**Radio-controlled tracked mower for steep ground**

**Who needs it and why**
- Contractors and councils who mow banks, dams, orchards and road verges where a ride-on mower can tip over.
- The operator stands clear and steers by radio.
- We sell through dealers, who service the machine and stock standard spares.

**Product**
- A tracked mower with a 900 mm cut: petrol-driven cutter, electric travel and electric cutting-height adjustment.
- A middle-priced professional machine. Cost matters, but downtime matters more.
- 300 a year.

**Targets**
- At most 1600 mm long, 1500 mm wide and 800 mm high, to fit a small trailer and pass under low branches.
- At most 450 kg without fuel.
- Works on slopes up to 30 degrees, at 2.5 km/h or more, and holds there with the power off.
- Mean ground pressure below 20 kPa.
- Cutting height set by radio, at least from 40 to 160 mm, with the cut staying level.
- Travel motors of 2400 W in total, on a 24 V supply.
- At least an hour of mowing on one fill.
- Radio control at 150 m in clear sight.

**Environment and safety**
- Wet grass, dust, rain, hidden stones and stumps.
- Electrical enclosure to IP54.
- One stop control on the machine halts travel and engine.
- A blade strike must not wreck the engine.

**Service**
- One person opens the machine for daily checks.
- Blades and any belts are changed with hand tools.

**Making it**
- We are a sheet-metal and welding shop.
- At this number we cannot pay off press tools or injection moulds. Simple patterns and low-cost moulds can be bought in.

The designer's answer:

**What a 30 degree bank asks**

I plan for 360 kg. Climbing takes 360 × 9.81 × sin 30° = 1766 N. Rolling resistance, taken as a tenth of the normal load, adds 306 N. The tracks must therefore push 2072 N together, on a surface that gives enough grip. For shocks I take 3 g.

**Where the deck goes**

A deck ahead of the tracks is easy to clean. But the deck is 971 mm long and the tracks 1334 mm, so the machine would be about 2.3 m long against the 1.6 m allowed. I put the deck between the tracks. It is 932 mm wide, with 15 mm to each 170 mm track, and the fenders bring the machine to 1326 mm.

**An engine that rises with the cutter**

An engine fixed to the frame would need a belt to a moving spindle. Over the required 120 mm of height, with 400 mm between centres, that belt would run up to 8.5 degrees out of line, and a V-belt tolerates about half a degree. So the 608 cc vertical-shaft engine stands on the deck and its crankshaft turns the cutter directly. The price is a lifted mass of about 105 kg, an estimate.

A deck hinged 500 mm behind the spindle would tilt 6.9 degrees for 60 mm of height, a difference of 108 mm across the cut. Instead, two cross shafts 600 mm apart carry equal 200 mm cranks, and tie rods keep them in step. The deck stays level.

The greatest lifting torque is 105 × 9.81 × 0.2 = 206 N m. The actuators' lever arm is shortest at the top, 141 mm, so they need 1460 N together. Two self-locking actuators give 2500 N each. Their 120 mm stroke moves the cut from 30 to 181 mm. At the top, the air duct on the engine clears the hood by nearly 17 mm.

**Power for the tracks**

The sprocket has nine teeth on a 72 mm pitch: 648 mm a turn, or 103 mm pitch radius. The slope asks 2072 × 0.103 / 2 = 107 N m of each side. A 1200 W brushless motor with a 40:1 gearbox gives 135 N m rated and 260 N m peak. At 80 rpm the machine runs at 3.1 km/h.

A worm gearbox would also climb at 2.5 km/h, but at 70% efficiency it loses about 308 W a side. A planetary one at 94% loses 46 W. I choose the planetary. Its own taper roller bearings carry the sprocket.

With motors and drivers at 85%, batteries alone would need 2 × 719 W / (0.94 × 0.85) × 1 h = 1.8 kWh for an hour on the slope, or 45 kg at 40 Wh/kg. A belt-driven 2500 W generator weighs 6.8 kg, and two 20 Ah batteries in series add 12 kg. Pulleys of 140 and 90 mm turn it at about 4700 rpm. Climbing at full speed takes 2072 N × 0.864 m/s / (0.94 × 0.85) = 2240 W, so little is left for anything else. At 385 kg it is 2396 W, and the rectifier's loss may use up the rest; the required 2.5 km/h takes 1926 W.

To hold the slope without power, each motor's spring-applied brake needs 1766 × 0.103 / 2 / 40 = 2.3 N m. The motor's specification doesn't state its brake torque yet, and must.

**Tracks that stay on**

Four 120 mm rollers a side spread the load over 765 mm: 3532 N on 2 × 170 × 765 mm is 13.6 kPa. The idler stands high: the lugs under it are 61 mm above the ground, so the track can climb onto obstacles. The 40 mm wheel rims run between guide horns 44 mm apart.

Wheels are sand-cast ductile iron, turned for two sealed 6204 bearings. Two patterns, for idlers and rollers, pay at 3000 wheels a year. An M12 screw moves each idler through 45 mm.

**A cutter that meets stones**

A rigid bar takes every strike in full. I use an 8 mm wear-steel bar with two swinging blades. At 3000 rpm each 0.39 kg blade pulls with 0.39 × 0.368 × 314² = 14 kN. Over the 16 mm bolt shank that is 70 MPa in shear, so the bolts are grade 10.9.

If the bar itself hits, two M6 screws of class 4.8 shear at 2 × 20.1 × 252 × 0.033 = 334 N m. That torque puts 104 MPa into a plain 25.4 mm crankshaft. The friction of the clamped bar adds to it; once the screws have sheared, the bar slips on its washer. A flange bearing under the deck steadies the hub.

**A frame and skin without press tools**

The frame is mostly S235 square tube, 50 × 50 × 3, sawn and welded. Half the lifted mass at 3 g is 1545 N on a rail. At mid-span of 915 mm this gives 353 N m and under 60 MPa, even at a section with a bearing-bolt hole.

The rear bumper reaches 7 mm further back than the lid of the control box. Flush with the lid, it would leave the lid's screw heads and the spark arrester about 3 mm proud, to take the first knock from a wall or tree. As it is, they lie nearly 4 mm inside it.

A moulded hood needs a large mould. Mine is welded from laser-cut, folded 1.5 mm steel. Two gas struts hold it open at 70 degrees. Fenders are 2.5 mm steel, each folded from one blank and carried on three arms.

Full engine output is 43 N m × 314 rad/s = 13.5 kW. At 0.35 kg/kWh that burns about 6.3 litres an hour. The tank holds 7.2 litres. It is rotomoulded in HDPE, whose simple mould suits 300 a year.

**Dry electrics, moving leads and hot gas**

A folded 2 mm steel box at the rear holds batteries, drivers and control board. The rectifier and drivers give off an estimated 290 W. A 100 m³/h filter fan carries that away at a rise of about 9 K. Fan, filter, glands and a foam-sealed lid are there to keep out rain. Both antennas stand outside the steel.

The stop button opens a closed loop: travel and lift lose power, the brakes apply and the ignition is earthed.

Leads and fuel hose reach the moving deck in slack loops. The exhaust must follow too, so a 530 mm strip-wound hose stands in a loop between muffler and tail pipe. Its least radius is estimated at 138 mm, against 96 mm for three diameters. The hose maker must confirm it.

**Building and servicing it**

Frame, deck, hood and box are welded and coated first. The tail pipe goes in from the rear, then wheels, drives and tracks. The lift shafts go up before the deck, which is raised from below with its engine and cutter and pinned. Air duct, tank, fenders, hood and the wired box follow.

For a new belt, blades, hub and flange bearing come off from below. The bearing bolts are tightened only after the crankshaft has centred the hub.

**Check against the brief**

- Cut 900 mm: met, 2 × 450 mm.
- Size: met, at 1410 × 1326 × 692 mm over bumper, light diffuser and antennas, within 1600 × 1500 × 800.
- Mass below 450 kg: met at the planned 360 kg. A sum of the pieces gives about 385 kg, so the first machine must be weighed.
- Slope: torque met straight uphill, 107 of 135 N m, or 114 at 385 kg. Grip, turning, tipping, engine oil supply and brake holding are to be tested. The engine's maker must first confirm 30 degrees.
- Speed: met, 3.1 km/h against 2.5.
- Ground pressure: met, 13.6 kPa, or 14.5 at 385 kg, below 20.
- Cutting height: met, 30 to 181 mm for 40 to 160, level.
- Travel power 2400 W at 24 V: met, 2 × 1200 W.
- One hour on a fill: about 1.1 hours at full load on the level, to be tested. Missed across a 30 degree bank, left side down: ½ × 231 × 133 × 162 mm = 2.5 litres lie beyond the outlet, leaving 4.7 / 6.3 = 0.75 hours. The tank needs a sump or a weighted pick-up.
- Radio range and IP54: to be tested.
- Stop control: provided, to be tested.
- Blade strike: the shear screws limit it, but the crankshaft's stress with friction and keyway must be worked out; to be tested.
- One-person opening and hand-tool service: provided by one latch, two struts and screwed parts; to be tried.
- Standard spares: bearings, belt and screws are catalogue sizes.
- Cost: not costed.

Another need is missed: a safe cutter drive. The blade tips run at 141 m/s, above the 96.5 m/s of ANSI B71, and there is neither clutch nor blade brake. Direct drive buys simplicity at that price. Before release the cutter must get its own spindle, driven through a clutch-brake at no more than 2040 rpm, which at 450 mm radius keeps the tips to 96 m/s, and the deck and lift must be worked out again for it. The model doesn't have this drive yet: its cutter sits directly on the crankshaft.

design.py (build123d, millimetres) builds the pieces and their assembly, and ends with product, the parts list, where each made piece names the folder of its shop programs. Its other words: bodies: what moves as one, the first standing still; joins: how the copies of a body hold; joints: a tree, each at 0 in the pose drawn; stops: copies that meet at the end of a range; loops: pins that close a linkage; couples: gears, screws, belts and cables; rolls: how it runs on the floor; cables: drawn only; order: each copy with the way it comes from, and how far; show: about six seconds of the product at work; along: threaded on before the wire is fixed; yearly: how many are made in a year; spec: the ratings, loads, sizes and flows of such a product; drives: what moves each axis. Part 1 of 4:

FILE: design.py
"""Radio-controlled tracked mower, 900 mm cut: petrol cutter, electric travel and deck lift.

x is the machine's left, y its rear, z up. Pairs of figures in side plates are (y, z).
"""

from functools import cache
from math import acos, atan2, cos, degrees, dist, radians, sin, sqrt, tan

from build123d import *


SIDES = {"left": 1, "right": -1}
CUT = Mode.SUBTRACT
ON_FACE = (Align.CENTER, Align.CENTER, Align.MIN)
CLEAR = {3: 3.4, 5: 5.5, 6: 6.6, 8: 9, 10: 11, 12: 13, 14: 16}  # clearance holes
KEYWAY_6, KEYWAY_8, CRANK_KEYWAY = (6, 2.8), (8, 3.3), (6.35, 3)  # width and depth in a hub: DIN 6885, and for a 1/4 inch key

# Hood
HOOD_T, HOOD_TOP, HOOD_HALF = 1.5, 690, 446
HOOD_FRONT, HOOD_FRONT_HALF, HOOD_FACET_Y = -700, 298, -562
HOOD_REAR, HOOD_REAR_HALF, HOOD_CORNER_Y = 390, 376, 296
HOOD_CHIN, HOOD_HEM = 455, 408  # lower edges of the front and of the sides
LIGHT_Z, LIGHT_HEIGHT, LIGHT_RETURN = 538, 40, 142
DIFFUSER_T, TAPE_T, DIFFUSER_LAP, WINDOW_WEB = 2, 1.2, 6, 10
HINGE, HOOD_SWING, HEEL, HEEL_R, HEEL_DROP, STOP_HEAD_R = (372, 670), 70, 50, 7, 70, 6.5
HEEL_OPEN, HEEL_TOUCH = radians(HEEL_DROP + HOOD_SWING), radians(HEEL_DROP + HOOD_SWING + 78)
HOOD_STOP = tuple(c + HEEL * way(-HEEL_OPEN) + (HEEL_R + STOP_HEAD_R) * way(-HEEL_TOUCH) for c, way in zip(HINGE, (cos, sin)))
RIB_X, RIB_T, RIB_DEPTH, RIB_FRONT = 352, 4, 32, -600
POST_X, TAB_T = 340, 12
STRUT_FOOT, STRUT_HEAD, STRUT_X = (222, 590), (-78, 652), 330
LATCH, LATCH_LIFT, LATCH_BITE = (-535, 585), 10, 7
STRIKER_X, STRIKER_T, RAMP, RAMP_ANGLE = 428, 5, 36, 25  # the ramp pushes the pin back as the hood shuts
HOOD_VENT, HOOD_VENTS, HOOD_VENT_PITCH = (80, 10), 14, 17  # slots in the rear corners
BUFFER_X, BUFFER_Y, BUFFER_LENGTH = 439, -80, 700
CLIP_X, CLIP_YS, CLIP_DROP = 290, (200, -200, -600), 5

# Fenders
FENDER_T, FENDER_OUT, FENDER_TOP, FENDER_LOW = 2.5, 663, 400, 337
FENDER_NOSE, FENDER_BROW, FENDER_KNEE = -675, -640, 370
FENDER_TAIL, FENDER_END = 465, (640, 318)
FENDER_SCREW_YS, FENDER_SCREW_Z = (-410, -140, 130, 400), 372
FENDER_ARM_YS, FENDER_ARM_REACH, FENDER_NOTCH, DRIVER_HOLE = (-375, -20, 245), 200, (20, 386), 18  # the notch's width and top

# Frame
TUBE, TUBE_WALL, TUBE_R = 50, 3, 6
RAIL_X, RAIL_Z, FRONT_Y, REAR_Y, BUMPER_Y, ARM_X = 425, 380, -465, 450, 682, 300  # the bumper shields the lid's screw heads and the spark arrester
RAIL_TOP, RAIL_LOW, RAIL_IN, RAIL_OUT = RAIL_Z + TUBE / 2, RAIL_Z - TUBE / 2, RAIL_X - TUBE / 2, RAIL_X + TUBE / 2
FRONT_TUBE_HALF, BUMPER_HALF, VENT = 438, 372, 6
GUSSET_T, GUSSET_REACH, GUSSET_DROP, WELD_LAND, CAP_INSET = 4, 50, 25, 10, TUBE_WALL / 2
PLATE_T, RIVET_NUT_D = 8, 9

# Tracks: 170 x 72 x 39 links
TRACK_X, TRACK_WIDTH, TRACK_LINKS = 566, 170, 39
CARCASS, CORD, LUG, HORN = 18, 8, 16, 20
HORN_GAP, HORN_T, TRACK_WINDOW = 44, 8, (16, 42)  # the wheels run between the horns, on both sides of the windows
TREAD = [(-84, 24), (-55, 22), (-33, 11), (-14, 11), (-14, -13), (-26, -13), (-26, -25), (-53, -25), (-55, -8), (-62, -4), (-84, -3)]
IDLER, IDLER_R, SPOKES = (-535, 185), 90, 6
ROLLER_R, ROLLER_YS = 60, (-380, -125, 130, 385)
ROLLER_Z = LUG + CARCASS + ROLLER_R
SPROCKET, SPROCKET_R, SPROCKET_T, TEETH, TOOTH = (546, 165), 95, 12, 9, 14
BEAM_WIDTH, BEAM_FROM, BEAM_TO, BEAM_Z, OUTER_CHEEK_T = 70, -200, 425, IDLER[1], 6
CHEEK_IN, CHEEK_OUT = TRACK_X - BEAM_WIDTH / 2 - PLATE_T, TRACK_X + BEAM_WIDTH / 2
LEG_LOW = BEAM_Z + TUBE / 2
WHEEL_RIM, WHEEL_RIM_T, WHEEL_WEB, WHEEL_HUB_D, WHEEL_HUB, WHEEL_LIP_D = HORN_GAP - 4, 9, 12, 66, 54, 41
BEARING_D, BEARING_OD, BEARING_W, BEARING_GAP = 20, 47, 14, 14  # 6204
CIRCLIP_T, CIRCLIP_GROOVE_D, CIRCLIP_GROOVE_W = 1.75, 49.5, 1.85  # DIN 472
AXLE_LENGTH, AXLE_COLLAR_D, AXLE_THREAD, AXLE_DRILLED = BEAM_WIDTH - 0.4, 25, 22, 27  # it slides in between the coated cheeks, and its screws draw them onto it
TENSION, YOKE_T, YOKE_HALF, YOKE_BACK, YOKE_BACK_T, STOP_Y, STOP_T = (-15, 30), 6, 20, 156, 12, -320, 10
YOKE_GAP = BEAM_WIDTH - 2 * YOKE_T - 1
SPANNER_WINDOW = (20, 80)  # a sixth of a turn at each stroke

# Travel drives
RATIO, GEARBOX_LENGTH, GEARBOX_PILOT, DRIVE_PCD, OUTPUT_D, MOTOR_SHAFT_D = 40, 140, 110, 130, 25, 19
HUB_X, HUB_LENGTH, HUB_D, HUB_FLANGE_D, HUB_FLANGE_T, HUB_PCD, HUB_SCREWS = CHEEK_IN + 10, 47, 50, 105, 12, 80, 6
HUB_SEAT = TRACK_X - SPROCKET_T / 2 - HUB_X
MOTOR_X = CHEEK_IN - GEARBOX_LENGTH

# Deck, at a cutting height of 65
DECK_Y, DECK_TOP, DECK_T, DECK_R, DECK_NOSE, DECK_FRONT_R = -48, 155, 4, 466, 505, 590
FRONT_CENTRE = DECK_FRONT_R - DECK_NOSE
DECK_CORNER = FRONT_CENTRE - sqrt(DECK_FRONT_R**2 - DECK_R**2)
WALL_FROM = DECK_CORNER + DECK_T * (FRONT_CENTRE - DECK_CORNER) / DECK_FRONT_R  # where the walls meet the rim
WALL_HEIGHT, SKIRT_HEIGHT, STRIP_T = 95, 40, 3
RIM_HEIGHT = 61  # the flaps hang 50 below the rim and 54 ahead of the blades, so that they cannot fold into them
CHUTE_X, CHUTE_Y, CHUTE_BEND, CHUTE_JAMB, WALL_WRAP = -222, 455, 5, 22, 119  # the clippings leave at the rear right corner
HANGING_HOLES = [(-175, -437), (175, -437)]  # the deck hangs by them for coating; two screws blank them
FLAPS, FLAP_PITCH, FLAP_HEIGHT, FLAP_T, SKIRT_SCREWS, SKIRT_PITCH = 9, 117, 115, 5, 13, 78
STRIP_LENGTH, STRIP_HOLE = FLAPS * FLAP_PITCH + 6, 6
BRIDGE_HEIGHT, BRIDGE_HALF, BRIDGE_FOOT, BRIDGE_FROM, BRIDGE_TO, GUARD_T = 52, 150, 195, -345, 190, 2
GUARD_FOOT, GUARD_SCREW_X, GUARD_SCREW_Y = 20, 12.5, 60
GUARD_BOLTS = [(x, y) for x in (BRIDGE_FROM - GUARD_SCREW_X, BRIDGE_TO + GUARD_SCREW_X) for y in (-GUARD_SCREW_Y, GUARD_SCREW_Y)]
BRIDGE_BOLTS = [(x, y) for x in (-300, -80, 150) for y in (-176, 176)]
ENGINE_Z = DECK_TOP + BRIDGE_HEIGHT
ENGINE_BOLTS, ENGINE_PILOT, CRANK_D, CRANK_KEY, CRANK_SHOULDER = 180, 100, 25.4, CRANK_KEYWAY[0], 6
GENERATOR_X, GENERATOR_BOLTS, GENERATOR_SHAFT_D, DRAW_X, DRAW_Z = -249.5, 110, 19, -358, 21
MUFFLER, SHIELD_SCREW_YS, SHIELD_GAP = (275, 95), (110, 230), 62  # (x, z) on the engine
EXHAUST_D, EXHAUST_WALL, ELBOW, ELBOW_REACH, ELBOW_LEAN = 28, 1.5, (MUFFLER[0] + 10, 325, MUFFLER[1]), 75, 15  # the muffler's outlet points up and leans inward
OUTLET_WAY = (-sin(radians(ELBOW_LEAN)), 0, cos(radians(ELBOW_LEAN)))
MUFFLER_OUTLET = tuple(c + ELBOW_REACH * w for c, w in zip(ELBOW, OUTLET_WAY))
TAIL_X, TAIL_Z, TAIL_FROM, TAIL_TO, HANGER_T, HANGER_FOOT, HANGER_SCREWS = -70, 312, 425, 681, 3, 22, 60  # the tail pipe's straight run, on the frame
TAIL_RISE, TAIL_BEND_R, TAIL_LEG = 75, 2 * EXHAUST_D, 2 * EXHAUST_D  # its inlet rises between the rear lift shaft and the rear tube
INLET_WAY, TAIL_TANGENT = (0, -cos(radians(TAIL_RISE)), sin(radians(TAIL_RISE))), TAIL_BEND_R * tan(radians(TAIL_RISE / 2))
TAIL_KNEE = (0, -TAIL_TANGENT, 0)
TAIL_INLET = tuple(c + (TAIL_TANGENT + TAIL_LEG) * w for c, w in zip(TAIL_KNEE, INLET_WAY))
SHROUD_TOP, SCREEN_RING_D = 291, 224
DUCT_T, DUCT_HALF, DUCT_HEIGHT, DUCT_FROM, DUCT_TO, DUCT_SCREWS = 1.5, 240, 58, -250, 125, 190  # on the engine
PULLEY_D, GENERATOR_PULLEY_D, PULLEY_LENGTH, PULLEY_RIM, BELT_TOP, BELT_DEPTH, GROOVE_DEPTH, GROOVE_ANGLE = 140, 90, 28, 20, 13, 8, 12, 38  # belt AX32
PULLEY_Z = ENGINE_Z - CRANK_SHOULDER - PULLEY_LENGTH
FLANGE_BEARING_BOLTS, SPINDLE_D, SPINDLE_FLANGE_D, SPINDLE_FLANGE_T, SPINDLE_RELIEF, DRIVE_SCREW_R = 102, 40, 92, 12, (32, 44), 33
CUT_Z, SWING_T, SWING_R, BLADE_T, BLADE_ANGLE = 65, 5, 300, 8, 25
BLADE_Z = CUT_Z + SWING_T + 0.5
SPINDLE_LENGTH = PULLEY_Z - BLADE_Z - BLADE_T
SWING_EDGE, SWING_HALF, SWING_BEVEL = (45, 148.5), 37, 25
PIVOT_D, PIVOT_SHANK, PIVOT_HOLE, PIVOT_THREAD, SHEAR_SCREW = 25, 16, 16.25, 30, 6
BLADE_EDGE, BLADE_HALF, BLADE_BEVEL = (110, 250), 58, 35

PAD_T, PILLOW_HEIGHT, PILLOW_BOLTS, SHAFT_D, SHAFT_BAR, SHAFT_YS = 10, 36.5, 105, 25, 28, (-255, 345)
SHAFT_Z = RAIL_LOW - PAD_T - PILLOW_HEIGHT
CRANK_X, CRANK_T, LINK, LINK_DROP, LEVER, TIE_LEVER, LEVER_LEAN = 378, 10, 200, 25, 155, 80, 11
LINK_TIP = (-LINK * cos(radians(LINK_DROP)), -LINK * sin(radians(LINK_DROP)))
LEVER_TIP, TIE_TIP = [(-r * sin(radians(LEVER_LEAN)), r * cos(radians(LEVER_LEAN))) for r in (LEVER, TIE_LEVER)]
PIN_D, PIN_HOLE, PIN_HEAD, PIN_GROOVE, PIN_END, BUSH_OD, BUSH_FLANGE = 12, 12.3, (18, 3), (9, 1.15), 3, 16, 2
LINK_PLAY, ACTUATOR_GRIP, FOOT_GRIP, HINGE_GRIP = 1, 26.5, 35.5, 17.5
LINK_GRIP = PLATE_T + BUSH_FLANGE + CRANK_T + 2 * LINK_PLAY
LINK_PIN_D = PIN_D - 0.05  # plated, it runs in a bush that closes to H7 when pressed in
LUG_X, LUG_TAB, LUG_SLOT = CRANK_X - BUSH_FLANGE - PLATE_T - LINK_PLAY, (66, 106), 3  # a tab sets each lug in the deck; the rear pins float in slots
LINK_FOOT = [(y + LINK_TIP[0], SHAFT_Z + LINK_TIP[1]) for y in SHAFT_YS]
CLEVIS_GAP, CLEVIS_HALF, WEB_FROM, WEB_T = 19, 16, 18, 12
CLEVIS_X = RAIL_IN - 2 * PLATE_T - CLEVIS_GAP
ACTUATOR_X, ACTUATOR_SHUT, STROKE, ROD_OUT = CRANK_X + CRANK_T / 2, 293, 120, 90
ACTUATOR_HEAD = (SHAFT_YS[0] + LEVER_TIP[0], SHAFT_Z + LEVER_TIP[1])
ACTUATOR_FOOT = (ACTUATOR_HEAD[0] + ACTUATOR_SHUT + ROD_OUT, ACTUATOR_HEAD[1])

# Fuel tank, 7 litres
TANK, TANK_R, TANK_WALL, NECK_D, NECK_HEIGHT, OUTLET_D, OUTLET = (360, 170, 138), 25, 4, 56, 24, 14, (-55, 48)
FILLER_D = NECK_D - 2 * TANK_WALL - 2
TRAY_T, TRAY_HALF, STRAP_X, STRAP_T, STRAP_SCREW_Y = 3, 120, 115, 1.5, 104
TRAY_Z = RAIL_TOP + TUBE
FOAM_T, FOAM_SQUEEZED, TANK_PAD = 6, 4, (50, 110)
TRAY_TOP = TRAY_Z + TRAY_T
TANK_Z = TRAY_TOP + FOAM_SQUEEZED

# Control box
BOX_T, BOX_HALF, BOX_FRONT, BOX_REAR, BOX_TOP, BOX_RIDGE, BOX_EAVE = 2, 374, 402, 696, 658, 470, 543
SEAL, SEAL_T, SEAL_WIDTH, SPACER_D = 2, 3, 15, 12  # spacers keep the gap under the lid, in which the foam is squeezed
LID_TOP, LID_REAR = BOX_TOP + SEAL + BOX_T, BOX_REAR + SEAL + BOX_T
FLOOR = RAIL_TOP + BOX_T
FLOOR_SEAL_T = 2.5  # washers under the box's screws, squeezed to the same gap
BOX_SCREWS = [(x, y) for x in (-352, 352) for y in (REAR_Y, BUMPER_Y)]
LID_SCREW_XS, LID_SCREW_Y, LID_SCREW_Z = (-330, -110, 110, 330), 418, 522
LID_SLOPE = degrees(atan2(BOX_TOP - BOX_EAVE, BOX_REAR - BOX_RIDGE))
PANEL_DOWN, STOP_X, KEY_X, METER_X, ROCKER_X = 180, 0, -220, 130, -130
ANTENNA_XS, ANTENNA_Y = (0, 258), 447
BATTERY, BATTERY_X, BATTERY_Y, BATTERY_PLAY, CLAMP_Y, CLAMP_STUD_X = (181, 77, 167), 90.6, 452, 1, 448, 203
BATTERY_Z, TERMINAL = FLOOR + BOX_T + FOAM_SQUEEZED, (76, 26)  # the clamp squeezes the mat
TERMINAL_Z = BATTERY_Z + BATTERY[2] + 4
DRIVER_X, DRIVER_Y, DRIVER_STUDS = 305, 580, (80, 126)
RECTIFIER, RECEIVER, FUSE, BUSBAR, CONTACTOR = (-275, 469), (280, 488), (120, 525), (-120, 525), (135, 610)
STARTER_FUSE, KEY_FUSE, GENERATOR_FUSE, SOLENOID_FUSE, EQUALISER = (0, 525), (110, 560), (285, 450), (190, 560), (175, 660)
STUD_SPAN = {RECTIFIER: 96, FUSE: 96, STARTER_FUSE: 96, GENERATOR_FUSE: 96, KEY_FUSE: 56, SOLENOID_FUSE: 56, BUSBAR: 96, CONTACTOR: 66, EQUALISER: 86}
BOX_VENT, BOX_VENT_SIZE = (505, 505), 125  # the usual cut-out of a 120 filter fan
BOARD, BOARD_SIZE, BOARD_HOLES, BOARD_HOLE, BOARD_T, STANDOFF = (-45, 618), (180, 110), (170, 100), 3.2, 1.6, 10
PLUGS = {"supply": (-66, -44), "right lift": (-40, -44), "left lift": (-18, -44), "engine": (22, -44), "contactor": (50, -44), "light": (68, -44)}
PLUGS |= {"right driver": (-66, 47), "light switch": (-45, 47), "receiver": (-24, 47), "stop": (16, 47), "meter": (40, 47), "left driver": (64, 47)}
PLUGS |= {"right brake": (53, -28), "left brake": (68, -28), "fan": (68, 24)}
PEG_HOLE, PEG_SPOTS = 3, [(PLUGS["supply"][0] + x, PLUGS["supply"][1] - 3) for x in (-6.2, 6.2)]  # for the pegs of a Molex Mega-Fit header
MOTOR_GLAND_X, MOTOR_GLAND_Y = 200, 604
GLAND_CABLE = {25: 16, 20: 12, 16: 7}  # the cable on which a gland of each thread closes
WALL_GLANDS = {"generator": (-300, 560, 25), "starter": (-215, 610, 20), "earth": (-295, 610, 20), "engine": (-245, 565, 16)}
WALL_GLANDS |= {"right lift": (-361, 490, 16), "left lift": (361, 490, 16), "light": (CLIP_X, 615, 16)}


# ---------------------------------------------------------------- sketches and features


def rounded(corners, plane=Plane.XY):
    """A polygon whose corners are (u, v) or (u, v, radius)."""
    if sum(a[0] * b[1] - a[1] * b[0] for a, b in zip(corners, [*corners[1:], corners[0]])) < 0:
        corners = corners[::-1]
    ends = []
    for before, corner, after in zip([corners[-1], *corners], corners, [*corners[1:], corners[0]]):
        at, radius = Vector(*corner[:2]), corner[2] if len(corner) > 2 else 0
        back, on = (Vector(*before[:2]) - at).normalized(), (Vector(*after[:2]) - at).normalized()
        half = acos(max(-1, min(1, back.dot(on)))) / 2
        crown = at + (back + on).normalized() * (radius / sin(half) - radius) if radius else None
        ends.append((at + back * (radius / tan(half)), crown, at + on * (radius / tan(half))))
    with BuildSketch(plane) as sketch:
        with BuildLine():
            for (start, crown, end), following in zip(ends, [*ends[1:], ends[0]]):
                if crown is not None:
                    ThreePointArc(start, crown, end)
                Line(end, following[0])
        make_face()
    return sketch.sketch


def beside(line, gap):
    """The open polyline that runs gap to the left of another."""
    ways = [(Vector(*b[:2]) - Vector(*a[:2])).normalized() for a, b in zip(line, line[1:])]
    lefts = [Vector(-w.Y, w.X) for w in ways]
    shifts = [(a + b) * (gap / (1 + a.dot(b))) for a, b in zip([lefts[0], *lefts], [*lefts, lefts[-1]])]
    return [(p[0] + s.X, p[1] + s.Y) for p, s in zip(line, shifts)]


def folded(line, t, radius, plane=Plane.XY):
    """The section of a bent sheet, t thick to the left of line; a third figure at a corner is its own inside radius."""
    near, far = [p[:2] for p in line], beside(line, t)
    for k in range(1, len(line) - 1):
        a, b, c = (Vector(*p[:2]) for p in line[k - 1 : k + 2])
        inside, to_left = line[k][2] if len(line[k]) > 2 else radius, (b - a).cross(c - b).Z > 0
        near[k], far[k] = (*near[k], inside + t * to_left), (*far[k], inside + t * (not to_left))
    return rounded(near + far[::-1], plane)


def wrapped(wheels, plane=Plane.XY, grow=0):
    """The outline of a band round wheels (u, v, radius), which are listed anticlockwise."""
    spot = lambda w, angle: (w[0] + (w[2] + grow) * cos(angle), w[1] + (w[2] + grow) * sin(angle))
    pairs = list(zip(wheels, [*wheels[1:], wheels[0]]))
    leaves = [atan2(b[1] - a[1], b[0] - a[0]) - acos((a[2] - b[2]) / dist(a[:2], b[:2])) for a, b in pairs]
    with BuildSketch(plane) as sketch:
        with BuildLine():
            for (a, b), arrive, leave in zip(pairs, [leaves[-1], *leaves], leaves):
                ThreePointArc(spot(a, arrive), spot(a, arrive + (leave - arrive) % radians(360) / 2), spot(a, leave))
                Line(spot(a, leave), spot(b, leave))
        make_face()
    return sketch.sketch


def oblong(x0, x1, y0, y1, radius=0, plane=Plane.XY):
    return rounded([(x0, y0, radius), (x1, y0, radius), (x1, y1, radius), (x0, y1, radius)], plane)


def square(span):
    return [(x * span / 2, y * span / 2) for x in (1, -1) for y in (1, -1)]


def ring(diameter, count, start=0):
    return [(diameter / 2 * cos(radians(start + 360 * k / count)), diameter / 2 * sin(radians(start + 360 * k / count))) for k in range(count)]


def block(x0, x1, y0, y1, z0, z1, radius=0, mode=Mode.ADD):
    extrude(oblong(x0, x1, y0, y1, radius, Plane.XY.offset(z0)), z1 - z0, dir=(0, 0, 1), mode=mode)


def rod(d, start, end, mode=Mode.ADD):
    way = Vector(end) - Vector(start)
    with Locations(Plane(origin=start, z_dir=way)):
        Cylinder(d / 2, way.length, align=ON_FACE, mode=mode)


def disc(d, z0, z1, at=((0, 0),), mode=Mode.ADD):
    with Locations(*[(x, y, z0) for x, y in at]):
        Cylinder(d / 2, z1 - z0, align=ON_FACE, mode=mode)


def hexagon(flats, z0, z1, mode=Mode.ADD):
    extrude(rounded(ring(flats / cos(radians(30)), 6), Plane.XY.offset(z0)), z1 - z0, dir=(0, 0, 1), mode=mode)


def plate(outline, t, holes=None):
    """A flat plate on z = 0, with holes {diameter: [centres]}."""
    extrude(outline, t, dir=(0, 0, 1))
    for d, centres in (holes or {}).items():
        disc(d, 0, t, centres, CUT)


def spun(profile, mode=Mode.ADD):
    """A turned shape about z, from its half section (r, z)."""
    revolve(rounded(profile, Plane.XZ), Axis.Z, mode=mode)


def tube(length, width=TUBE):
    """A hollow section along y, about its middle."""
    for inset, mode in ((0, Mode.ADD), (TUBE_WALL, CUT)):
        section = oblong(inset - width / 2, width / 2 - inset, inset - TUBE / 2, TUBE / 2 - inset, TUBE_R - inset, Plane.XZ)
        extrude(section, length / 2, both=True, mode=mode)


def keyway(bore, width, depth, z0, z1):
    block(0, bore / 2 + depth, -width / 2, width / 2, z0, z1, mode=CUT)


def key_seat(shaft, width, depth, z0, z1):
    extrude(wrapped([(0, z0 + width / 2, width / 2), (0, z1 - width / 2, width / 2)], Plane.YZ.offset(shaft / 2 - depth)), depth + 1, dir=(1, 0, 0), mode=CUT)


# ---------------------------------------------------------------- frame

RAIL_LENGTH, RAIL_MIDDLE = REAR_Y - FRONT_Y + TUBE, (REAR_Y + FRONT_Y) / 2
LEG_LENGTH, OUTRIGGER_LENGTH, ARM_LENGTH = RAIL_LOW - LEG_LOW, CHEEK_IN - RAIL_IN, BUMPER_Y - REAR_Y - TUBE
HANGER_SPOTS = [(TAIL_X + s * HANGER_SCREWS / 2, y) for y in (REAR_Y, BUMPER_Y) for s in SIDES.values()]


def make_rail(side):
    with BuildPart() as rail:
        tube(RAIL_LENGTH)
        for y in FENDER_SCREW_YS:
            rod(RIVET_NUT_D, (0, y - RAIL_MIDDLE, FENDER_SCREW_Z - RAIL_Z), (side * TUBE, y - RAIL_MIDDLE, FENDER_SCREW_Z - RAIL_Z), CUT)
        disc(CLEAR[12], -TUBE, 0, [(0, y - RAIL_MIDDLE + k * PILLOW_BOLTS / 2) for y in SHAFT_YS for k in (-1, 1)], CUT)
    return rail.part


def make_left_rail():
    return make_rail(1)


def make_right_rail():
    return make_rail(-1)


def make_front_tube():
    return vented_tube(2 * FRONT_TUBE_HALF)


def make_tube_cap():
    """It closes the front tube's end, and is welded down to the rail."""
    half = TUBE / 2 - CAP_INSET
    with BuildPart() as cap:
        plate(oblong(-half, half, -TUBE / 2, half, TUBE_R - CAP_INSET), TUBE_WALL)
    return cap.part


def make_corner_gusset():
    """It closes the rail's front end, and ties the front tube to the leg."""
    foot, top, tip = RAIL_LOW - GUSSET_DROP, RAIL_TOP + TUBE - WELD_LAND, RAIL_IN - GUSSET_REACH
    side, shoulder, neck = RAIL_OUT - CAP_INSET, RAIL_TOP - CAP_INSET, FRONT_TUBE_HALF - TUBE_R
    outline = [(RAIL_IN + WELD_LAND, foot), (RAIL_OUT - WELD_LAND, foot), (side, RAIL_LOW), (side, shoulder), (neck, shoulder), (neck, top), (tip, top), (tip, RAIL_TOP + WELD_LAND)]
    with BuildPart() as gusset:
        plate(rounded([(*corner, TUBE_R - CAP_INSET) for corner in outline]), GUSSET_T)
    return gusset.part


def box_bearer(half):
    with BuildPart() as bearer:
        tube(2 * half)
        disc(RIVET_NUT_D, 0, TUBE, [(0, x) for x, y in BOX_SCREWS if y == REAR_Y], CUT)
        disc(RIVET_NUT_D, -TUBE, 0, [(0, -x) for x, y in HANGER_SPOTS if y == REAR_Y], CUT)
    return bearer.part


def make_rear_tube():
    return box_bearer(RAIL_IN)


def make_bumper():
    return box_bearer(BUMPER_HALF)


def vented_tube(length):
    with BuildPart() as vented:
        tube(length)
        disc(VENT, -TUBE, 0, mode=CUT)
    return vented.part


def make_axle_tube():
    return vented_tube(2 * CHEEK_IN)


def make_leg():
    return vented_tube(LEG_LENGTH)


def make_outrigger():
    return vented_tube(OUTRIGGER_LENGTH)


def make_box_arm():
    return vented_tube(ARM_LENGTH)


def make_track_beam():
    with BuildPart() as beam:
        tube(BEAM_TO - BEAM_FROM, BEAM_WIDTH)
    return beam.part


def cheek(t, top, tail, gusset=75):
    """A side plate of the track beam: a slot for the idler's axle, and a lobe for each roller; the first lobe runs out over gusset."""
    low, foot, nose = BEAM_Z - 33, ROLLER_Z - 27, IDLER[0] + TENSION[0] - 33
    lobes = [c for y in ROLLER_YS[::-1] for c in ((y + (gusset if y == ROLLER_YS[0] else 75), low, 20), (y + 22, foot, 22), (y - 22, foot, 22), (y - 75, low, 20))]
    outline = [(nose, low + 6, 24), (nose, BEAM_Z + 27, 24), *top, *tail, *lobes[1:]]
    plate(rounded(outline), t, {CLEAR[10]: [(y, ROLLER_Z) for y in ROLLER_YS]})
    extrude(wrapped([(IDLER[0] + TENSION[0] + 0.2, IDLER[1], 5.2), (IDLER[0] + TENSION[1] - 0.2, IDLER[1], 5.2)]), t, dir=(0, 0, 1), mode=CUT)


def make_inner_cheek():
    (y, z), edge = SPROCKET, BEAM_Z + 33
    tail = [(REAR_Y + 10, edge, 30), (y - 50, z + 76, 30), (y + 76, z + 76, 60), (y + 76, z - 76, 60), (REAR_Y - 5, z - 76, 30)]
    with BuildPart() as inner:
        cheek(PLATE_T, [(FRONT_Y - 40, edge, 30)], tail)
        disc(GEARBOX_PILOT + 0.4, 0, PLATE_T, [SPROCKET], CUT)
        disc(CLEAR[8], 0, PLATE_T, [(y + u, z + v) for u, v in ring(DRIVE_PCD, 4, 45)], CUT)
    return inner.part


def make_outer_cheek():
    with BuildPart() as outer:
        top = [(FRONT_Y + 40, BEAM_Z + 52, 60), (STOP_Y + 60, BEAM_Z + 52, 60), (BEAM_FROM + 60, BEAM_Z + 33, 60)]
        cheek(OUTER_CHEEK_T, top, [(BEAM_TO + 12, BEAM_Z + 33, 15), (BEAM_TO + 12, ROLLER_Z + 20, 40)], gusset=150)
        width, height = SPANNER_WINDOW
        block(STOP_Y + STOP_T, STOP_Y + STOP_T + width, BEAM_Z - height / 2, BEAM_Z + height / 2, 0, OUTER_CHEEK_T, 4, CUT)
    return outer.part


def make_tension_stop():
    with BuildPart() as stop:
        plate(oblong(-BEAM_WIDTH / 2, BEAM_WIDTH / 2, -TUBE / 2, TUBE / 2, 2), STOP_T, {PIN_HOLE: [(0, 0)]})
    return stop.part


def make_bearing_pad():
    with BuildPart() as pad:
        plate(oblong(-19, 19, -72, 72, 5), PAD_T, {10: [(0, -PILLOW_BOLTS / 2), (0, PILLOW_BOLTS / 2)]})
    return pad.part


def make_actuator_lug():
    foot = RAIL_LOW + 14 - ACTUATOR_FOOT[1]
    with BuildPart() as lug:
        outline = [(-CLEVIS_HALF, foot, 4), (76, foot, 4), (WEB_FROM + WEB_T + 4, CLEVIS_HALF, 4), (-CLEVIS_HALF, CLEVIS_HALF, 14)]
        plate(rounded(outline), PLATE_T, {PIN_HOLE: [(0, 0)]})
    return lug.part


def make_clevis_cheek():
    back, half = WEB_FROM + WEB_T + 4, CLEVIS_HALF
    with BuildPart() as jaw:
        plate(rounded([(-half, -half, 14), (back, -half, 2), (back, half, 2), (-half, half, 14)]), PLATE_T, {PIN_HOLE: [(0, 0)]})
    return jaw.part


def make_clevis_web():
    with BuildPart() as web:
        plate(oblong(0, CLEVIS_GAP, -CLEVIS_HALF, CLEVIS_HALF), WEB_T)
    return web.part


def make_hood_post():
    root, wall, edge, (y, z) = REAR_Y - TUBE / 2, BOX_FRONT - 4, HINGE[0] - 24, STRUT_FOOT
    front = HOOD_STOP[0] - 16
    outline = [(root, RAIL_LOW + 7), (root, RAIL_TOP - 7), (wall, RAIL_TOP - 7, 4), (wall, z - 90, 50), (HINGE[0] + 13, HINGE[1] + 14, 13), (edge, HINGE[1] + 14, 20)]
    outline += [(front, HOOD_STOP[1] + 10, 14), (front, z + 22, 15), (y - 16, z + 16, 16), (y - 16, z - 16, 16), (edge, z - 70, 30), (edge, RAIL_LOW + 7, 25)]
    with BuildPart() as post:
        plate(rounded(outline), PLATE_T, {PIN_HOLE: [HINGE], 8: [STRUT_FOOT, HOOD_STOP]})
    return post.part


def make_striker():
    (y, z), lean = LATCH, radians(RAMP_ANGLE)
    front, rear, neck, knee = y - 22, y + 18, z + 16, z + 28
    outline = [(FRONT_Y - 20, TRAY_Z), (FRONT_Y + 20, TRAY_Z), (rear, z - 15, 20), (rear, neck), (front, neck), (front, z - 25, 20)]
    with BuildPart() as striker:
        extrude(rounded(outline, Plane.YZ), STRIKER_T, dir=(-1, 0, 0))
        ramp = [(0, neck), (0, knee), (-RAMP * sin(lean), knee + RAMP * cos(lean))]
        extrude(folded(ramp, STRIKER_T, STRIKER_T, Plane.XZ.offset(-front)), rear - front, dir=(0, 1, 0))
        extrude(wrapped([(y - 2, z, 5.5), (y + 2, z, 5.5)], Plane.YZ), STRIKER_T, dir=(-1, 0, 0), mode=CUT)
    return striker.part


def make_fender_arm():
    """It hooks under the rail, passes through a notch in the fender's flange, and carries the fender's top."""
    top, root, low = FENDER_TOP - FENDER_T, FENDER_NOTCH[1] - 1, RAIL_LOW - 12
    outline = [(0, root), (0, RAIL_LOW), (-36, RAIL_LOW), (-36, low, 4), (12, low, 30), (FENDER_ARM_REACH, top - 12, 4), (FENDER_ARM_REACH, top, 4), (14, top, 4), (7, root, 2)]
    with BuildPart() as arm:
        plate(rounded(outline), PLATE_T)
    return arm.part


def make_tail_pipe():
    with BuildPart() as pipe:
        with BuildLine() as path:
            FilletPolyline((0, TAIL_TO - TAIL_FROM, 0), TAIL_KNEE, TAIL_INLET, radius=TAIL_BEND_R)
        with BuildSketch(Plane(origin=path.line @ 0, z_dir=path.line % 0)):
            Circle(EXHAUST_D / 2)
            Circle(EXHAUST_D / 2 - EXHAUST_WALL, mode=CUT)
        sweep(path=path.line)
    return pipe.part


def make_pipe_hanger():
    drop = TAIL_Z - RAIL_LOW
    with BuildPart() as hanger:
        extrude(folded([(HANGER_FOOT, drop - 24), (HANGER_FOOT, 0), (-14, 0)], HANGER_T, HANGER_T, Plane.YZ), HANGER_SCREWS / 2 + 12, both=True)
        rod(EXHAUST_D + 0.4, (0, 0, drop), (0, HANGER_FOOT, drop), CUT)
        disc(7, -HANGER_T, 0, [(s * HANGER_SCREWS / 2, 0) for s in SIDES.values()], CUT)
    return hanger.part


def make_tank_tray():
    half = TANK[0] / 2 + FOAM_SQUEEZED + TRAY_T
    with BuildPart() as tray:
        extrude(folded([(-half, 86), (-half, 0), (half, 0), (half, 86)], TRAY_T, TRAY_T, Plane.XZ), TRAY_HALF, both=True)
        disc(7, 0, TRAY_T, [(x * STRAP_X, y * STRAP_SCREW_Y) for x, y in square(2)], CUT)
        disc(50, 0, TRAY_T, [(x * OUTLET[0], y * (OUTLET[1] + 8)) for x, y in square(2)], CUT)
    return tray.part


# ---------------------------------------------------------------- undercarriage

SEAT_END, SEAT_R = BEARING_GAP / 2 + BEARING_W, (BEARING_OD - 0.02) / 2  # N7
WHEEL_BORE = [(WHEEL_LIP_D / 2, -WHEEL_HUB / 2), (WHEEL_LIP_D / 2, -SEAT_END), (SEAT_R, -SEAT_END), (SEAT_R, WHEEL_HUB / 2 - 0.5), (SEAT_R + 0.5, WHEEL_HUB / 2)]


def wheel_body(radius, stock=0):
    """An idler or roller as cast, with stock on the faces that are turned; it parts in its middle plane."""
    hub, rim, web, inside = WHEEL_HUB_D / 2, WHEEL_RIM / 2, WHEEL_WEB / 2, radius - WHEEL_RIM_T
    lean = 0.5 * bool(stock)
    upper = [(0, WHEEL_HUB / 2 + stock), (hub - 0.05 * stock, WHEEL_HUB / 2 + stock), (hub + 0.05 * (WHEEL_HUB / 2 - web), web, 4), (inside - 1, web, 4), (inside, rim, 2), (radius + stock, rim)]
    crown = [(radius + stock + lean, 0)] if stock else []
    with BuildPart() as body:
        spun([*upper, *crown, *[(r, -z, *rest) for r, z, *rest in upper[::-1]]])
        if radius > ROLLER_R:
            for k in range(SPOKES):
                for face in (Plane.XY, Plane.XY.reverse()):
                    window = rounded([(44, -14, 6), (74, -28, 9), (74, 28, 9), (44, 14, 6)], face)
                    extrude(window.rotate(Axis.Z, 360 * k / SPOKES), web + 1, dir=face.z_dir, taper=-2, mode=CUT)
    return body.part


def wheel(radius):
    with BuildPart() as bored:
        add(wheel_body(radius))
        spun([(0, -WHEEL_HUB / 2), *WHEEL_BORE, (0, WHEEL_HUB / 2)], CUT)  # seat for two 6204 bearings
        disc(CIRCLIP_GROOVE_D, SEAT_END, SEAT_END + CIRCLIP_GROOVE_W, mode=CUT)
    return bored.part


def make_idler():
    return wheel(IDLER_R)


def make_roller():
    return wheel(ROLLER_R)


JOURNAL_R = (BEARING_D - 0.01) / 2  # g6: the standing inner rings slide on, and only the outer rings are pressed
AXLE_HALF = [(JOURNAL_R - 1, AXLE_LENGTH / 2), (JOURNAL_R, AXLE_LENGTH / 2 - 1), (JOURNAL_R, BEARING_GAP / 2), (AXLE_COLLAR_D / 2, BEARING_GAP / 2)]


def make_axle():
    end, point = AXLE_LENGTH / 2, 4.25 / tan(radians(70))
    bore = [(0, end - AXLE_DRILLED - point), (4.25, end - AXLE_DRILLED), (4.25, end - AXLE_THREAD), (5, end - AXLE_THREAD), (5, end)]
    with BuildPart() as axle:
        spun([*bore, *AXLE_HALF, *[(r, -z) for r, z in [*bore, *AXLE_HALF][::-1]]])
    return axle.part


def make_yoke_arm():
    mouth = BEARING_D / 2 + 0.15
    with BuildPart() as arm:
        plate(rounded([(-12, -YOKE_HALF, 4), (YOKE_BACK, -YOKE_HALF), (YOKE_BACK, YOKE_HALF), (-12, YOKE_HALF, 4)]), YOKE_T)
        extrude(wrapped([(-30, 0, mouth), (-0.15, 0, mouth)]), YOKE_T, dir=(0, 0, 1), mode=CUT)
    return arm.part


def make_yoke_back():
    with BuildPart() as back:
        plate(oblong(-YOKE_GAP / 2, YOKE_GAP / 2, -YOKE_HALF, YOKE_HALF), YOKE_BACK_T, {12: [(0, 0)]})
    return back.part


def make_sprocket():
    tip = SPROCKET_R + TOOTH
    with BuildPart() as sprocket:
        with BuildSketch():
            Circle(SPROCKET_R)
            with PolarLocations(0, TEETH):
                add(rounded([(SPROCKET_R - 6, -18), (tip, -8, 5), (tip, 8, 5), (SPROCKET_R - 6, 18)]))
            with PolarLocations(70, TEETH):
                Circle(12, mode=CUT)
            Circle(HUB_D / 2 + 0.2, mode=CUT)
        extrude(amount=SPROCKET_T)
        disc(CLEAR[10], 0, SPROCKET_T, ring(HUB_PCD, HUB_SCREWS), CUT)
    return sprocket.part


HUB_NOSE = [(HUB_D / 2 - 1, HUB_LENGTH), (HUB_D / 2, HUB_LENGTH - 1), (HUB_D / 2, HUB_SEAT), (HUB_FLANGE_D / 2 - 0.5, HUB_SEAT), (HUB_FLANGE_D / 2, HUB_SEAT - 0.5)]
HUB_TAIL = [(HUB_D / 2 - 1, 0), (HUB_D / 2, 1), (HUB_D / 2, HUB_SEAT - HUB_FLANGE_T), (HUB_FLANGE_D / 2 - 0.5, HUB_SEAT - HUB_FLANGE_T), (HUB_FLANGE_D / 2, HUB_SEAT - HUB_FLANGE_T + 0.5)]


def bore_of(d, z0, z1):
    """A bore with a lead-in at each end, from z0 to z1."""
    return [(d / 2 + 0.5, z0), (d / 2, z0 + 0.5), (d / 2, z1 - 0.5), (d / 2 + 0.5, z1)]


def make_sprocket_hub():
    with BuildPart() as hub:
        spun([*bore_of(OUTPUT_D, 0, HUB_LENGTH), *HUB_NOSE, *HUB_TAIL[::-1]])
        keyway(OUTPUT_D, *KEYWAY_8, 0, HUB_LENGTH)
        disc(10, 0, HUB_SEAT, ring(HUB_PCD, HUB_SCREWS), CUT)
    return hub.part


# ---------------------------------------------------------------- deck and cutter


def front_arc(inner, t, length, height):
    """A band that follows the deck's front, from z = 0 down."""
    sweep = degrees(length / inner)
    section = oblong(inner, inner + t, -height, 0, 0, Plane.XZ).rotate(Axis.Z, -90 - sweep / 2).moved(Location((0, FRONT_CENTRE)))
    revolve(section, Axis((0, FRONT_CENTRE, 0), (0, 0, 1)), sweep)


def on_skirt(along, radius, z):
    """A place on the deck's front, so far along the rim from its middle; z points outward and y up."""
    angle = along / DECK_FRONT_R
    out = Vector(sin(angle), -cos(angle), 0)
    return Plane(origin=Vector(0, FRONT_CENTRE, z) + out * radius, x_dir=(cos(angle), sin(angle), 0), z_dir=out)


def on_chute(x, out, z):
    """A place on the back of the chute; z points outward and y up."""
    return Plane(origin=(x, CHUTE_Y + out, z), x_dir=(-1, 0, 0), z_dir=(0, 1, 0))


SKIRT_SPOTS = [SKIRT_PITCH * (k - SKIRT_SCREWS // 2) for k in range(SKIRT_SCREWS)]
CHUTE_MIDDLE, CHUTE_FRONT = (CHUTE_X - DECK_R) / 2, sqrt(DECK_R**2 - CHUTE_X**2)
CHUTE_FLAPS = [CHUTE_MIDDLE + s * FLAP_PITCH / 2 for s in SIDES.values()]
CHUTE_SPOTS = [x + s * SKIRT_PITCH / 2 for x in CHUTE_FLAPS for s in SIDES.values()]


def make_deck_top():
    bend = CHUTE_BEND + DECK_T
    with BuildPart() as top:
        with BuildSketch():
            with BuildLine():
                ThreePointArc((DECK_R, 0), (0, DECK_R), (CHUTE_X, CHUTE_FRONT))
                FilletPolyline((CHUTE_X, CHUTE_FRONT), (CHUTE_X, CHUTE_Y), (-DECK_R, CHUTE_Y), (-DECK_R, DECK_CORNER), radius=bend)
                ThreePointArc((-DECK_R, DECK_CORNER), (0, -DECK_NOSE), (DECK_R, DECK_CORNER))
                Line((DECK_R, DECK_CORNER), (DECK_R, 0))
            make_face()
        extrude(amount=DECK_T)
        disc(80, 0, DECK_T, mode=CUT)  # the hub and its bearing come off from below as one, and the belt passes here
        disc(7, 0, DECK_T, GUARD_BOLTS, CUT)
        disc(CLEAR[5], 0, DECK_T, HANGING_HOLES, CUT)
        disc(CLEAR[12], 0, DECK_T, square(FLANGE_BEARING_BOLTS), CUT)
        disc(CLEAR[10], 0, DECK_T, BRIDGE_BOLTS, CUT)
        slots = [(s * (LUG_X + PLATE_T / 2), y + way * sum(LUG_TAB) / 2 - DECK_Y) for (y, _), way in zip(LINK_FOOT, (1, -1)) for s in SIDES.values()]
        with Locations(*slots):
            Box(PLATE_T + 0.3, LUG_TAB[1] - LUG_TAB[0] + 0.3, DECK_T, align=ON_FACE, mode=CUT)
    return top.part


def make_deck_wall():
    wrap, leg = radians(WALL_WRAP), DECK_R * tan(radians(WALL_WRAP / 2))
    line = [(DECK_R, WALL_FROM), (DECK_R, leg), (DECK_R - (leg + 10) * sin(wrap), leg + (leg + 10) * cos(wrap))]
    with BuildPart() as wall:
        extrude(folded(line, DECK_T, DECK_R - DECK_T), WALL_HEIGHT, dir=(0, 0, -1))
    return wall.part


def make_chute_wall():
    line = [(CHUTE_X, CHUTE_FRONT), (CHUTE_X, CHUTE_Y), (-DECK_R, CHUTE_Y), (-DECK_R, WALL_FROM)]
    with BuildPart() as wall:
        extrude(folded(line, DECK_T, CHUTE_BEND), WALL_HEIGHT, dir=(0, 0, -1))
        block(CHUTE_JAMB - DECK_R, CHUTE_X - CHUTE_JAMB, CHUTE_Y - DECK_T, CHUTE_Y, -WALL_HEIGHT, -SKIRT_HEIGHT, mode=CUT)
        with Locations(*[on_chute(x, -DECK_T, DECK_T - SKIRT_HEIGHT / 2) for x in CHUTE_SPOTS]):
            Cylinder(STRIP_HOLE / 2, DECK_T, align=ON_FACE, mode=CUT)
    return wall.part


def make_chute_strip():
    with BuildPart() as strip:
        plate(oblong(-FLAP_PITCH, FLAP_PITCH, -SKIRT_HEIGHT, 0, 3), STRIP_T, {STRIP_HOLE: [(x - CHUTE_MIDDLE, -SKIRT_HEIGHT / 2) for x in CHUTE_SPOTS]})
    return strip.part


RIM_LENGTH = 2 * (DECK_FRONT_R - DECK_T) * atan2(DECK_R, FRONT_CENTRE - DECK_CORNER)


def make_deck_rim():
    with BuildPart() as rim:
        front_arc(DECK_FRONT_R - DECK_T, DECK_T, RIM_LENGTH, RIM_HEIGHT)
        with Locations(*[on_skirt(s, DECK_FRONT_R - DECK_T - 1, DECK_T - SKIRT_HEIGHT / 2) for s in SKIRT_SPOTS]):
            Cylinder(STRIP_HOLE / 2, DECK_T + 2, align=ON_FACE, mode=CUT)
    return rim.part


def make_skirt_strip():
    with BuildPart() as strip:
        front_arc(DECK_FRONT_R + FLAP_T, STRIP_T, STRIP_LENGTH, SKIRT_HEIGHT)
        with Locations(*[on_skirt(s, DECK_FRONT_R, -SKIRT_HEIGHT / 2) for s in SKIRT_SPOTS]):
            Cylinder(STRIP_HOLE / 2, 10, align=ON_FACE, mode=CUT)
    return strip.part


def make_skirt_flap():
    half = FLAP_PITCH / 2 - 1
    with BuildPart() as flap:
        plate(oblong(-half, half, -FLAP_HEIGHT, 0, 3), FLAP_T, {6.5: [(k * SKIRT_PITCH / 2, -SKIRT_HEIGHT / 2) for k in (-1, 0, 1)]})
    return flap.part

def hanger_lug(slot):
    foot, (near, far) = DECK_TOP - SHAFT_Z - LINK_TIP[1], LUG_TAB
    tab = [(near, foot), (near, foot - DECK_T + 0.5), (far, foot - DECK_T + 0.5), (far, foot)]
    with BuildPart() as lug:
        plate(rounded([(36, foot), *tab, (136, foot), (136, foot + 14, 6), (-5 - slot, 26, 19), (-28 - slot, -6, 19), (36, foot + 10, 8)]), PLATE_T)
        with BuildSketch():
            SlotCenterToCenter(2 * slot, PIN_HOLE) if slot else Circle(PIN_HOLE / 2)
        extrude(amount=PLATE_T, mode=CUT)
    return lug.part


def make_deck_lug():
    return hanger_lug(0)


def make_rear_lug():
    return hanger_lug(LUG_SLOT)


def make_engine_bridge():
    low = DECK_T - BRIDGE_HEIGHT
    hat = [(BRIDGE_FOOT, low), (BRIDGE_HALF, low), (BRIDGE_HALF, 0), (-BRIDGE_HALF, 0), (-BRIDGE_HALF, low), (-BRIDGE_FOOT, low)]
    with BuildPart() as bridge:
        extrude(folded(hat, DECK_T, 5, Plane.YZ.offset(BRIDGE_FROM)), BRIDGE_TO - BRIDGE_FROM, dir=(1, 0, 0))
        extrude(folded([(DRAW_X, DRAW_Z + 13), (DRAW_X, -DECK_T), (BRIDGE_FROM, -DECK_T)], DECK_T, 5, Plane.XZ), 25, both=True)
        rod(CLEAR[8], (DRAW_X, 0, DRAW_Z), (DRAW_X + DECK_T, 0, DRAW_Z), CUT)
        disc(ENGINE_PILOT + 0.5, -DECK_T, 0, mode=CUT)
        disc(CLEAR[10], -DECK_T, 0, square(ENGINE_BOLTS), CUT)
        disc(CLEAR[10], -BRIDGE_HEIGHT, low, BRIDGE_BOLTS, CUT)
        for (x, y), radius in [((0, 0), 22), *[(p, CLEAR[8] / 2) for p in square(GENERATOR_BOLTS)]]:  # slots that set the belt
            extrude(wrapped([(GENERATOR_X + x - 12, y, radius), (GENERATOR_X + x + 14, y, radius)]), DECK_T, dir=(0, 0, -1), mode=CUT)
    return bridge.part


def make_nut_bar():
    half = GENERATOR_BOLTS / 2
    with BuildPart() as bar:
        plate(oblong(-half - 12, half + 12, -12, 12, 4), PLATE_T, {8: [(-half, 0), (half, 0)]})
    return bar.part


def make_air_duct():
    """It feeds the engine's fan with cool air from the open front, at every height of cut."""
    with BuildPart() as duct:
        trough = [(-DUCT_HALF, DUCT_HEIGHT - DUCT_T), (-DUCT_HALF, 0), (DUCT_HALF, 0), (DUCT_HALF, DUCT_HEIGHT - DUCT_T)]
        extrude(folded(trough, DUCT_T, 2, Plane.XZ.offset(-DUCT_FROM)), DUCT_TO - DUCT_FROM, dir=(0, 1, 0))
        extrude(rounded([(DUCT_TO - 4, DUCT_HEIGHT), (DUCT_TO, DUCT_HEIGHT), (DUCT_TO, DUCT_HEIGHT - 4)], Plane.YZ), DUCT_HALF, both=True, mode=CUT)  # clears the cover's bend
        disc(SCREEN_RING_D + 1, 0, DUCT_T, mode=CUT)
        disc(CLEAR[6], 0, DUCT_T, square(DUCT_SCREWS), CUT)
    return duct.part


def make_duct_cover():
    back = DUCT_TO + DUCT_T
    with BuildPart() as cover:
        extrude(folded([(back, 0), (back, DUCT_HEIGHT), (DUCT_FROM, DUCT_HEIGHT)], DUCT_T, 2, Plane.YZ), DUCT_HALF, both=True)
        disc(DRIVER_HOLE, DUCT_HEIGHT - DUCT_T, DUCT_HEIGHT, square(DUCT_SCREWS), CUT)
    return cover.part


def make_belt_guard():
    with BuildPart() as guard:
        extrude(folded([(0, BRIDGE_HEIGHT - DECK_T - 1), (0, 0), (GUARD_FOOT, 0)], GUARD_T, GUARD_T, Plane.XZ), BRIDGE_HALF, both=True)
        disc(7, 0, GUARD_T, [(GUARD_SCREW_X, -GUARD_SCREW_Y), (GUARD_SCREW_X, GUARD_SCREW_Y)], CUT)
    return guard.part


def make_heat_shield():
    arch = [(SHIELD_GAP, -30), (SHIELD_GAP, 35), (35, SHIELD_GAP), (-25, SHIELD_GAP), (-47, 40)]
    with BuildPart() as shield:
        extrude(folded(arch, 1, 1.5, Plane.XZ), 95, both=True)
        middle = sum(SHIELD_SCREW_YS) / 2
        disc(CLEAR[6], 50, SHIELD_GAP, [(0, y - middle) for y in SHIELD_SCREW_YS], CUT)
        for y in (-36, -18, 0, 18, 36):
            extrude(wrapped([(-10, y, 4), (20, y, 4)], Plane.XY.offset(SHIELD_GAP)), 1, dir=(0, 0, -1), mode=CUT)
    return shield.part


GROOVE_FLOOR = BELT_TOP / 2 - GROOVE_DEPTH * tan(radians(GROOVE_ANGLE / 2))
PULLEY_BOSS_D = 44


def pulley(d, bore, key, key_depth):
    middle, r = PULLEY_RIM / 2, d / 2
    groove = [(r, middle + BELT_TOP / 2), (r - GROOVE_DEPTH, middle + GROOVE_FLOOR), (r - GROOVE_DEPTH, middle - GROOVE_FLOOR), (r, middle - BELT_TOP / 2)]
    with BuildPart() as sheave:
        spun([*bore_of(bore, 0, PULLEY_LENGTH), (PULLEY_BOSS_D / 2, PULLEY_LENGTH), (PULLEY_BOSS_D / 2, PULLEY_RIM), (r, PULLEY_RIM), *groove, (r, 0)])
        keyway(bore, key, key_depth, 0, PULLEY_LENGTH)
    return sheave.part


def make_engine_pulley():
    return pulley(PULLEY_D, CRANK_D, *CRANK_KEYWAY)  # 1 inch crankshaft


def make_generator_pulley():
    return pulley(GENERATOR_PULLEY_D, GENERATOR_SHAFT_D, *KEYWAY_6)


SPINDLE_OUTSIDE = [(SPINDLE_D / 2 - 1, SPINDLE_LENGTH), (SPINDLE_D / 2, SPINDLE_LENGTH - 1), (SPINDLE_D / 2, SPINDLE_FLANGE_T, 3), (SPINDLE_FLANGE_D / 2, SPINDLE_FLANGE_T)]


def make_cutter_hub():
    relief_d, relief = SPINDLE_RELIEF
    with BuildPart() as hub:
        spun([(relief_d / 2, 0), (relief_d / 2, relief), *bore_of(CRANK_D, relief, SPINDLE_LENGTH), *SPINDLE_OUTSIDE, (SPINDLE_FLANGE_D / 2, 0)])
        keyway(CRANK_D, *CRANK_KEYWAY, relief, SPINDLE_LENGTH)
        disc(SHEAR_SCREW, 0, SPINDLE_FLANGE_T, ring(2 * DRIVE_SCREW_R, 2), CUT)
    return hub.part


def bevel(x0, x1, y, t, angle):
    """Grinds the edge at y that lies farthest from the x axis."""
    back = y - t / tan(radians(angle)) * y / abs(y)
    extrude(rounded([(y, 0), (y, t), (back, t)], Plane.YZ.offset(x0)), x1 - x0, dir=(1, 0, 0), mode=CUT)


def straight_blade_blank():
    half = [(BLADE_EDGE[0] - 12, -42, 6), (BLADE_EDGE[0], -BLADE_HALF), (BLADE_EDGE[1], -BLADE_HALF), (BLADE_EDGE[1] + 12, -38, 6), (SWING_R + 32, -32, 28), (SWING_R + 32, 32, 28), (BLADE_EDGE[0], 42, 100)]
    with BuildPart() as blank:
        holes = {PIVOT_HOLE: ring(2 * SWING_R, 2), 11.5: [(0, 0)], CLEAR[SHEAR_SCREW]: ring(2 * DRIVE_SCREW_R, 2)}
        plate(rounded(half[:-1] + [(-x, -y, *r) for x, y, *r in half[:-1]]), BLADE_T, holes)
    return blank.part


def make_straight_blade():
    with BuildPart() as blade:
        add(straight_blade_blank())
        bevel(BLADE_EDGE[0] - 20, BLADE_EDGE[1] + 20, -BLADE_HALF, BLADE_T, BLADE_BEVEL)
        bevel(-BLADE_EDGE[1] - 20, 20 - BLADE_EDGE[0], BLADE_HALF, BLADE_T, BLADE_BEVEL)
    return blade.part


def swing_blade_blank():
    half = [(-28, -28, 27), (SWING_EDGE[0] - 12, -28, 6), (SWING_EDGE[0], -SWING_HALF), (SWING_EDGE[1], -SWING_HALF)]
    with BuildPart() as blank:
        plate(rounded(half + [(x, -y, *r) for x, y, *r in half[::-1]]), SWING_T, {PIVOT_D + 0.3: [(0, 0)]})
    return blank.part


def make_swing_blade():
    with BuildPart() as blade:
        add(swing_blade_blank())
        for y in (-SWING_HALF, SWING_HALF):
            bevel(SWING_EDGE[0] - 20, SWING_EDGE[1] + 1, y, SWING_T, SWING_BEVEL)
    return blade.part


# ---------------------------------------------------------------- deck lift


SHAFT_END = [(SHAFT_D / 2 - 1, RAIL_OUT), (SHAFT_D / 2, RAIL_OUT - 1), (SHAFT_D / 2, CRANK_X), (SHAFT_BAR / 2, CRANK_X)]


def make_lift_shaft():
    """The cranks stop on its shoulders, and are welded with a bar through the reamed holes of both."""
    half = [(0, RAIL_OUT), *SHAFT_END]
    with BuildPart() as shaft:
        spun([*half, *[(r, -z) for r, z in half[::-1]]])
    return shaft.part


def crank(lever_tip, holes):
    with BuildPart() as bell:
        with BuildSketch() as outline:
            add(wrapped([(0, 0, 27), (*LINK_TIP, 18)]))
            add(wrapped([(0, 0, 27), (*lever_tip, 17)]))
            fillet(outline.vertices().sort_by_distance((-27, 27))[0], 25)
        extrude(amount=CRANK_T)
        for d, centres in {SHAFT_D + 0.3: [(0, 0)], BUSH_OD: [LINK_TIP, TIE_TIP], **holes}.items():
            disc(d, 0, CRANK_T, centres, CUT)
    return bell.part


def make_front_crank():
    return crank(LEVER_TIP, {PIN_HOLE: [LEVER_TIP]})


def make_rear_crank():
    return crank(TIE_TIP, {})


def make_tie_rod():
    span = SHAFT_YS[1] - SHAFT_YS[0]
    with BuildPart() as tie:
        plate(wrapped([(0, 0, 14), (span, 0, 14)]), PLATE_T, {PIN_HOLE: [(0, 0), (span, 0)]})
    return tie.part


def pin_length(grip):
    return grip + PIN_GROOVE[1] + PIN_END


def pin(grip, d=PIN_D):
    """A headed pin with a groove for a DIN 6799 clip; the head lies below z = 0."""
    r, (head_d, head), (groove_d, groove), end = d / 2, PIN_HEAD, PIN_GROOVE, pin_length(grip)
    with BuildPart() as headed:
        spun([(0, -head), (head_d / 2, -head), (head_d / 2, 0), (r, 0), (r, end - 0.8), (r - 0.8, end), (0, end)])
        spun([(groove_d / 2, grip), (r, grip), (r, grip + groove), (groove_d / 2, grip + groove)], CUT)
    return headed.part


def make_link_pin():
    return pin(LINK_GRIP, LINK_PIN_D)


def make_actuator_pin():
    return pin(ACTUATOR_GRIP)


def make_foot_pin():
    return pin(FOOT_GRIP)


def make_hinge_pin():
    return pin(HINGE_GRIP)


# ---------------------------------------------------------------- fuel tank


def tank_body(inset=0):
    length, width, height = TANK
    with BuildPart() as body:
        with Locations((0, 0, height / 2)):
            Box(length - 2 * inset, width - 2 * inset, height - 2 * inset)
        fillet(body.edges(), TANK_R - inset)
    return body.part


def make_tank():
    with BuildPart() as tank:
        add(tank_body())
        add(tank_body(TANK_WALL), mode=CUT)
        disc(FILLER_D, TANK[2] - TANK_WALL, TANK[2], mode=CUT)
        disc(OUTLET_D, 0, TANK_WALL, [OUTLET], CUT)
    return tank.part


def make_tank_pad():
    with BuildPart() as pad:
        plate(oblong(-TANK_PAD[0] / 2, TANK_PAD[0] / 2, -TANK_PAD[1] / 2, TANK_PAD[1] / 2, 5), FOAM_T)
    return pad.part


def make_tank_strap():
    half, top, foot = TANK[1] / 2, TANK[2] + FOAM_SQUEEZED, STRAP_SCREW_Y + 12
    with BuildPart() as strap:
        extrude(folded([(-foot, 0), (-half, 0), (-half, top, TANK_R), (half, top, TANK_R), (half, 0), (foot, 0)], STRAP_T, STRAP_T, Plane.YZ), 12.5, both=True)
        disc(CLEAR[6], 0, STRAP_T, [(0, -STRAP_SCREW_Y), (0, STRAP_SCREW_Y)], CUT)
    return strap.part


# ---------------------------------------------------------------- hood and fenders

NOSE = [(-HOOD_HALF, HOOD_FACET_Y), (-HOOD_FRONT_HALF, HOOD_FRONT), (HOOD_FRONT_HALF, HOOD_FRONT), (HOOD_HALF, HOOD_FACET_Y)]
CORNER = [(HOOD_HALF, HOOD_CORNER_Y), (HOOD_REAR_HALF, HOOD_REAR)]
HOOD_UNDER = HOOD_TOP - HOOD_T


def nose_line(reach, inset=0):
    """The hood's front in plan, running so far back along each corner facet."""
    end = Vector(*NOSE[2]) + (Vector(*NOSE[3]) - Vector(*NOSE[2])).normalized() * reach
    return beside([(-end.X, end.Y), NOSE[1], NOSE[2], (end.X, end.Y)], inset)
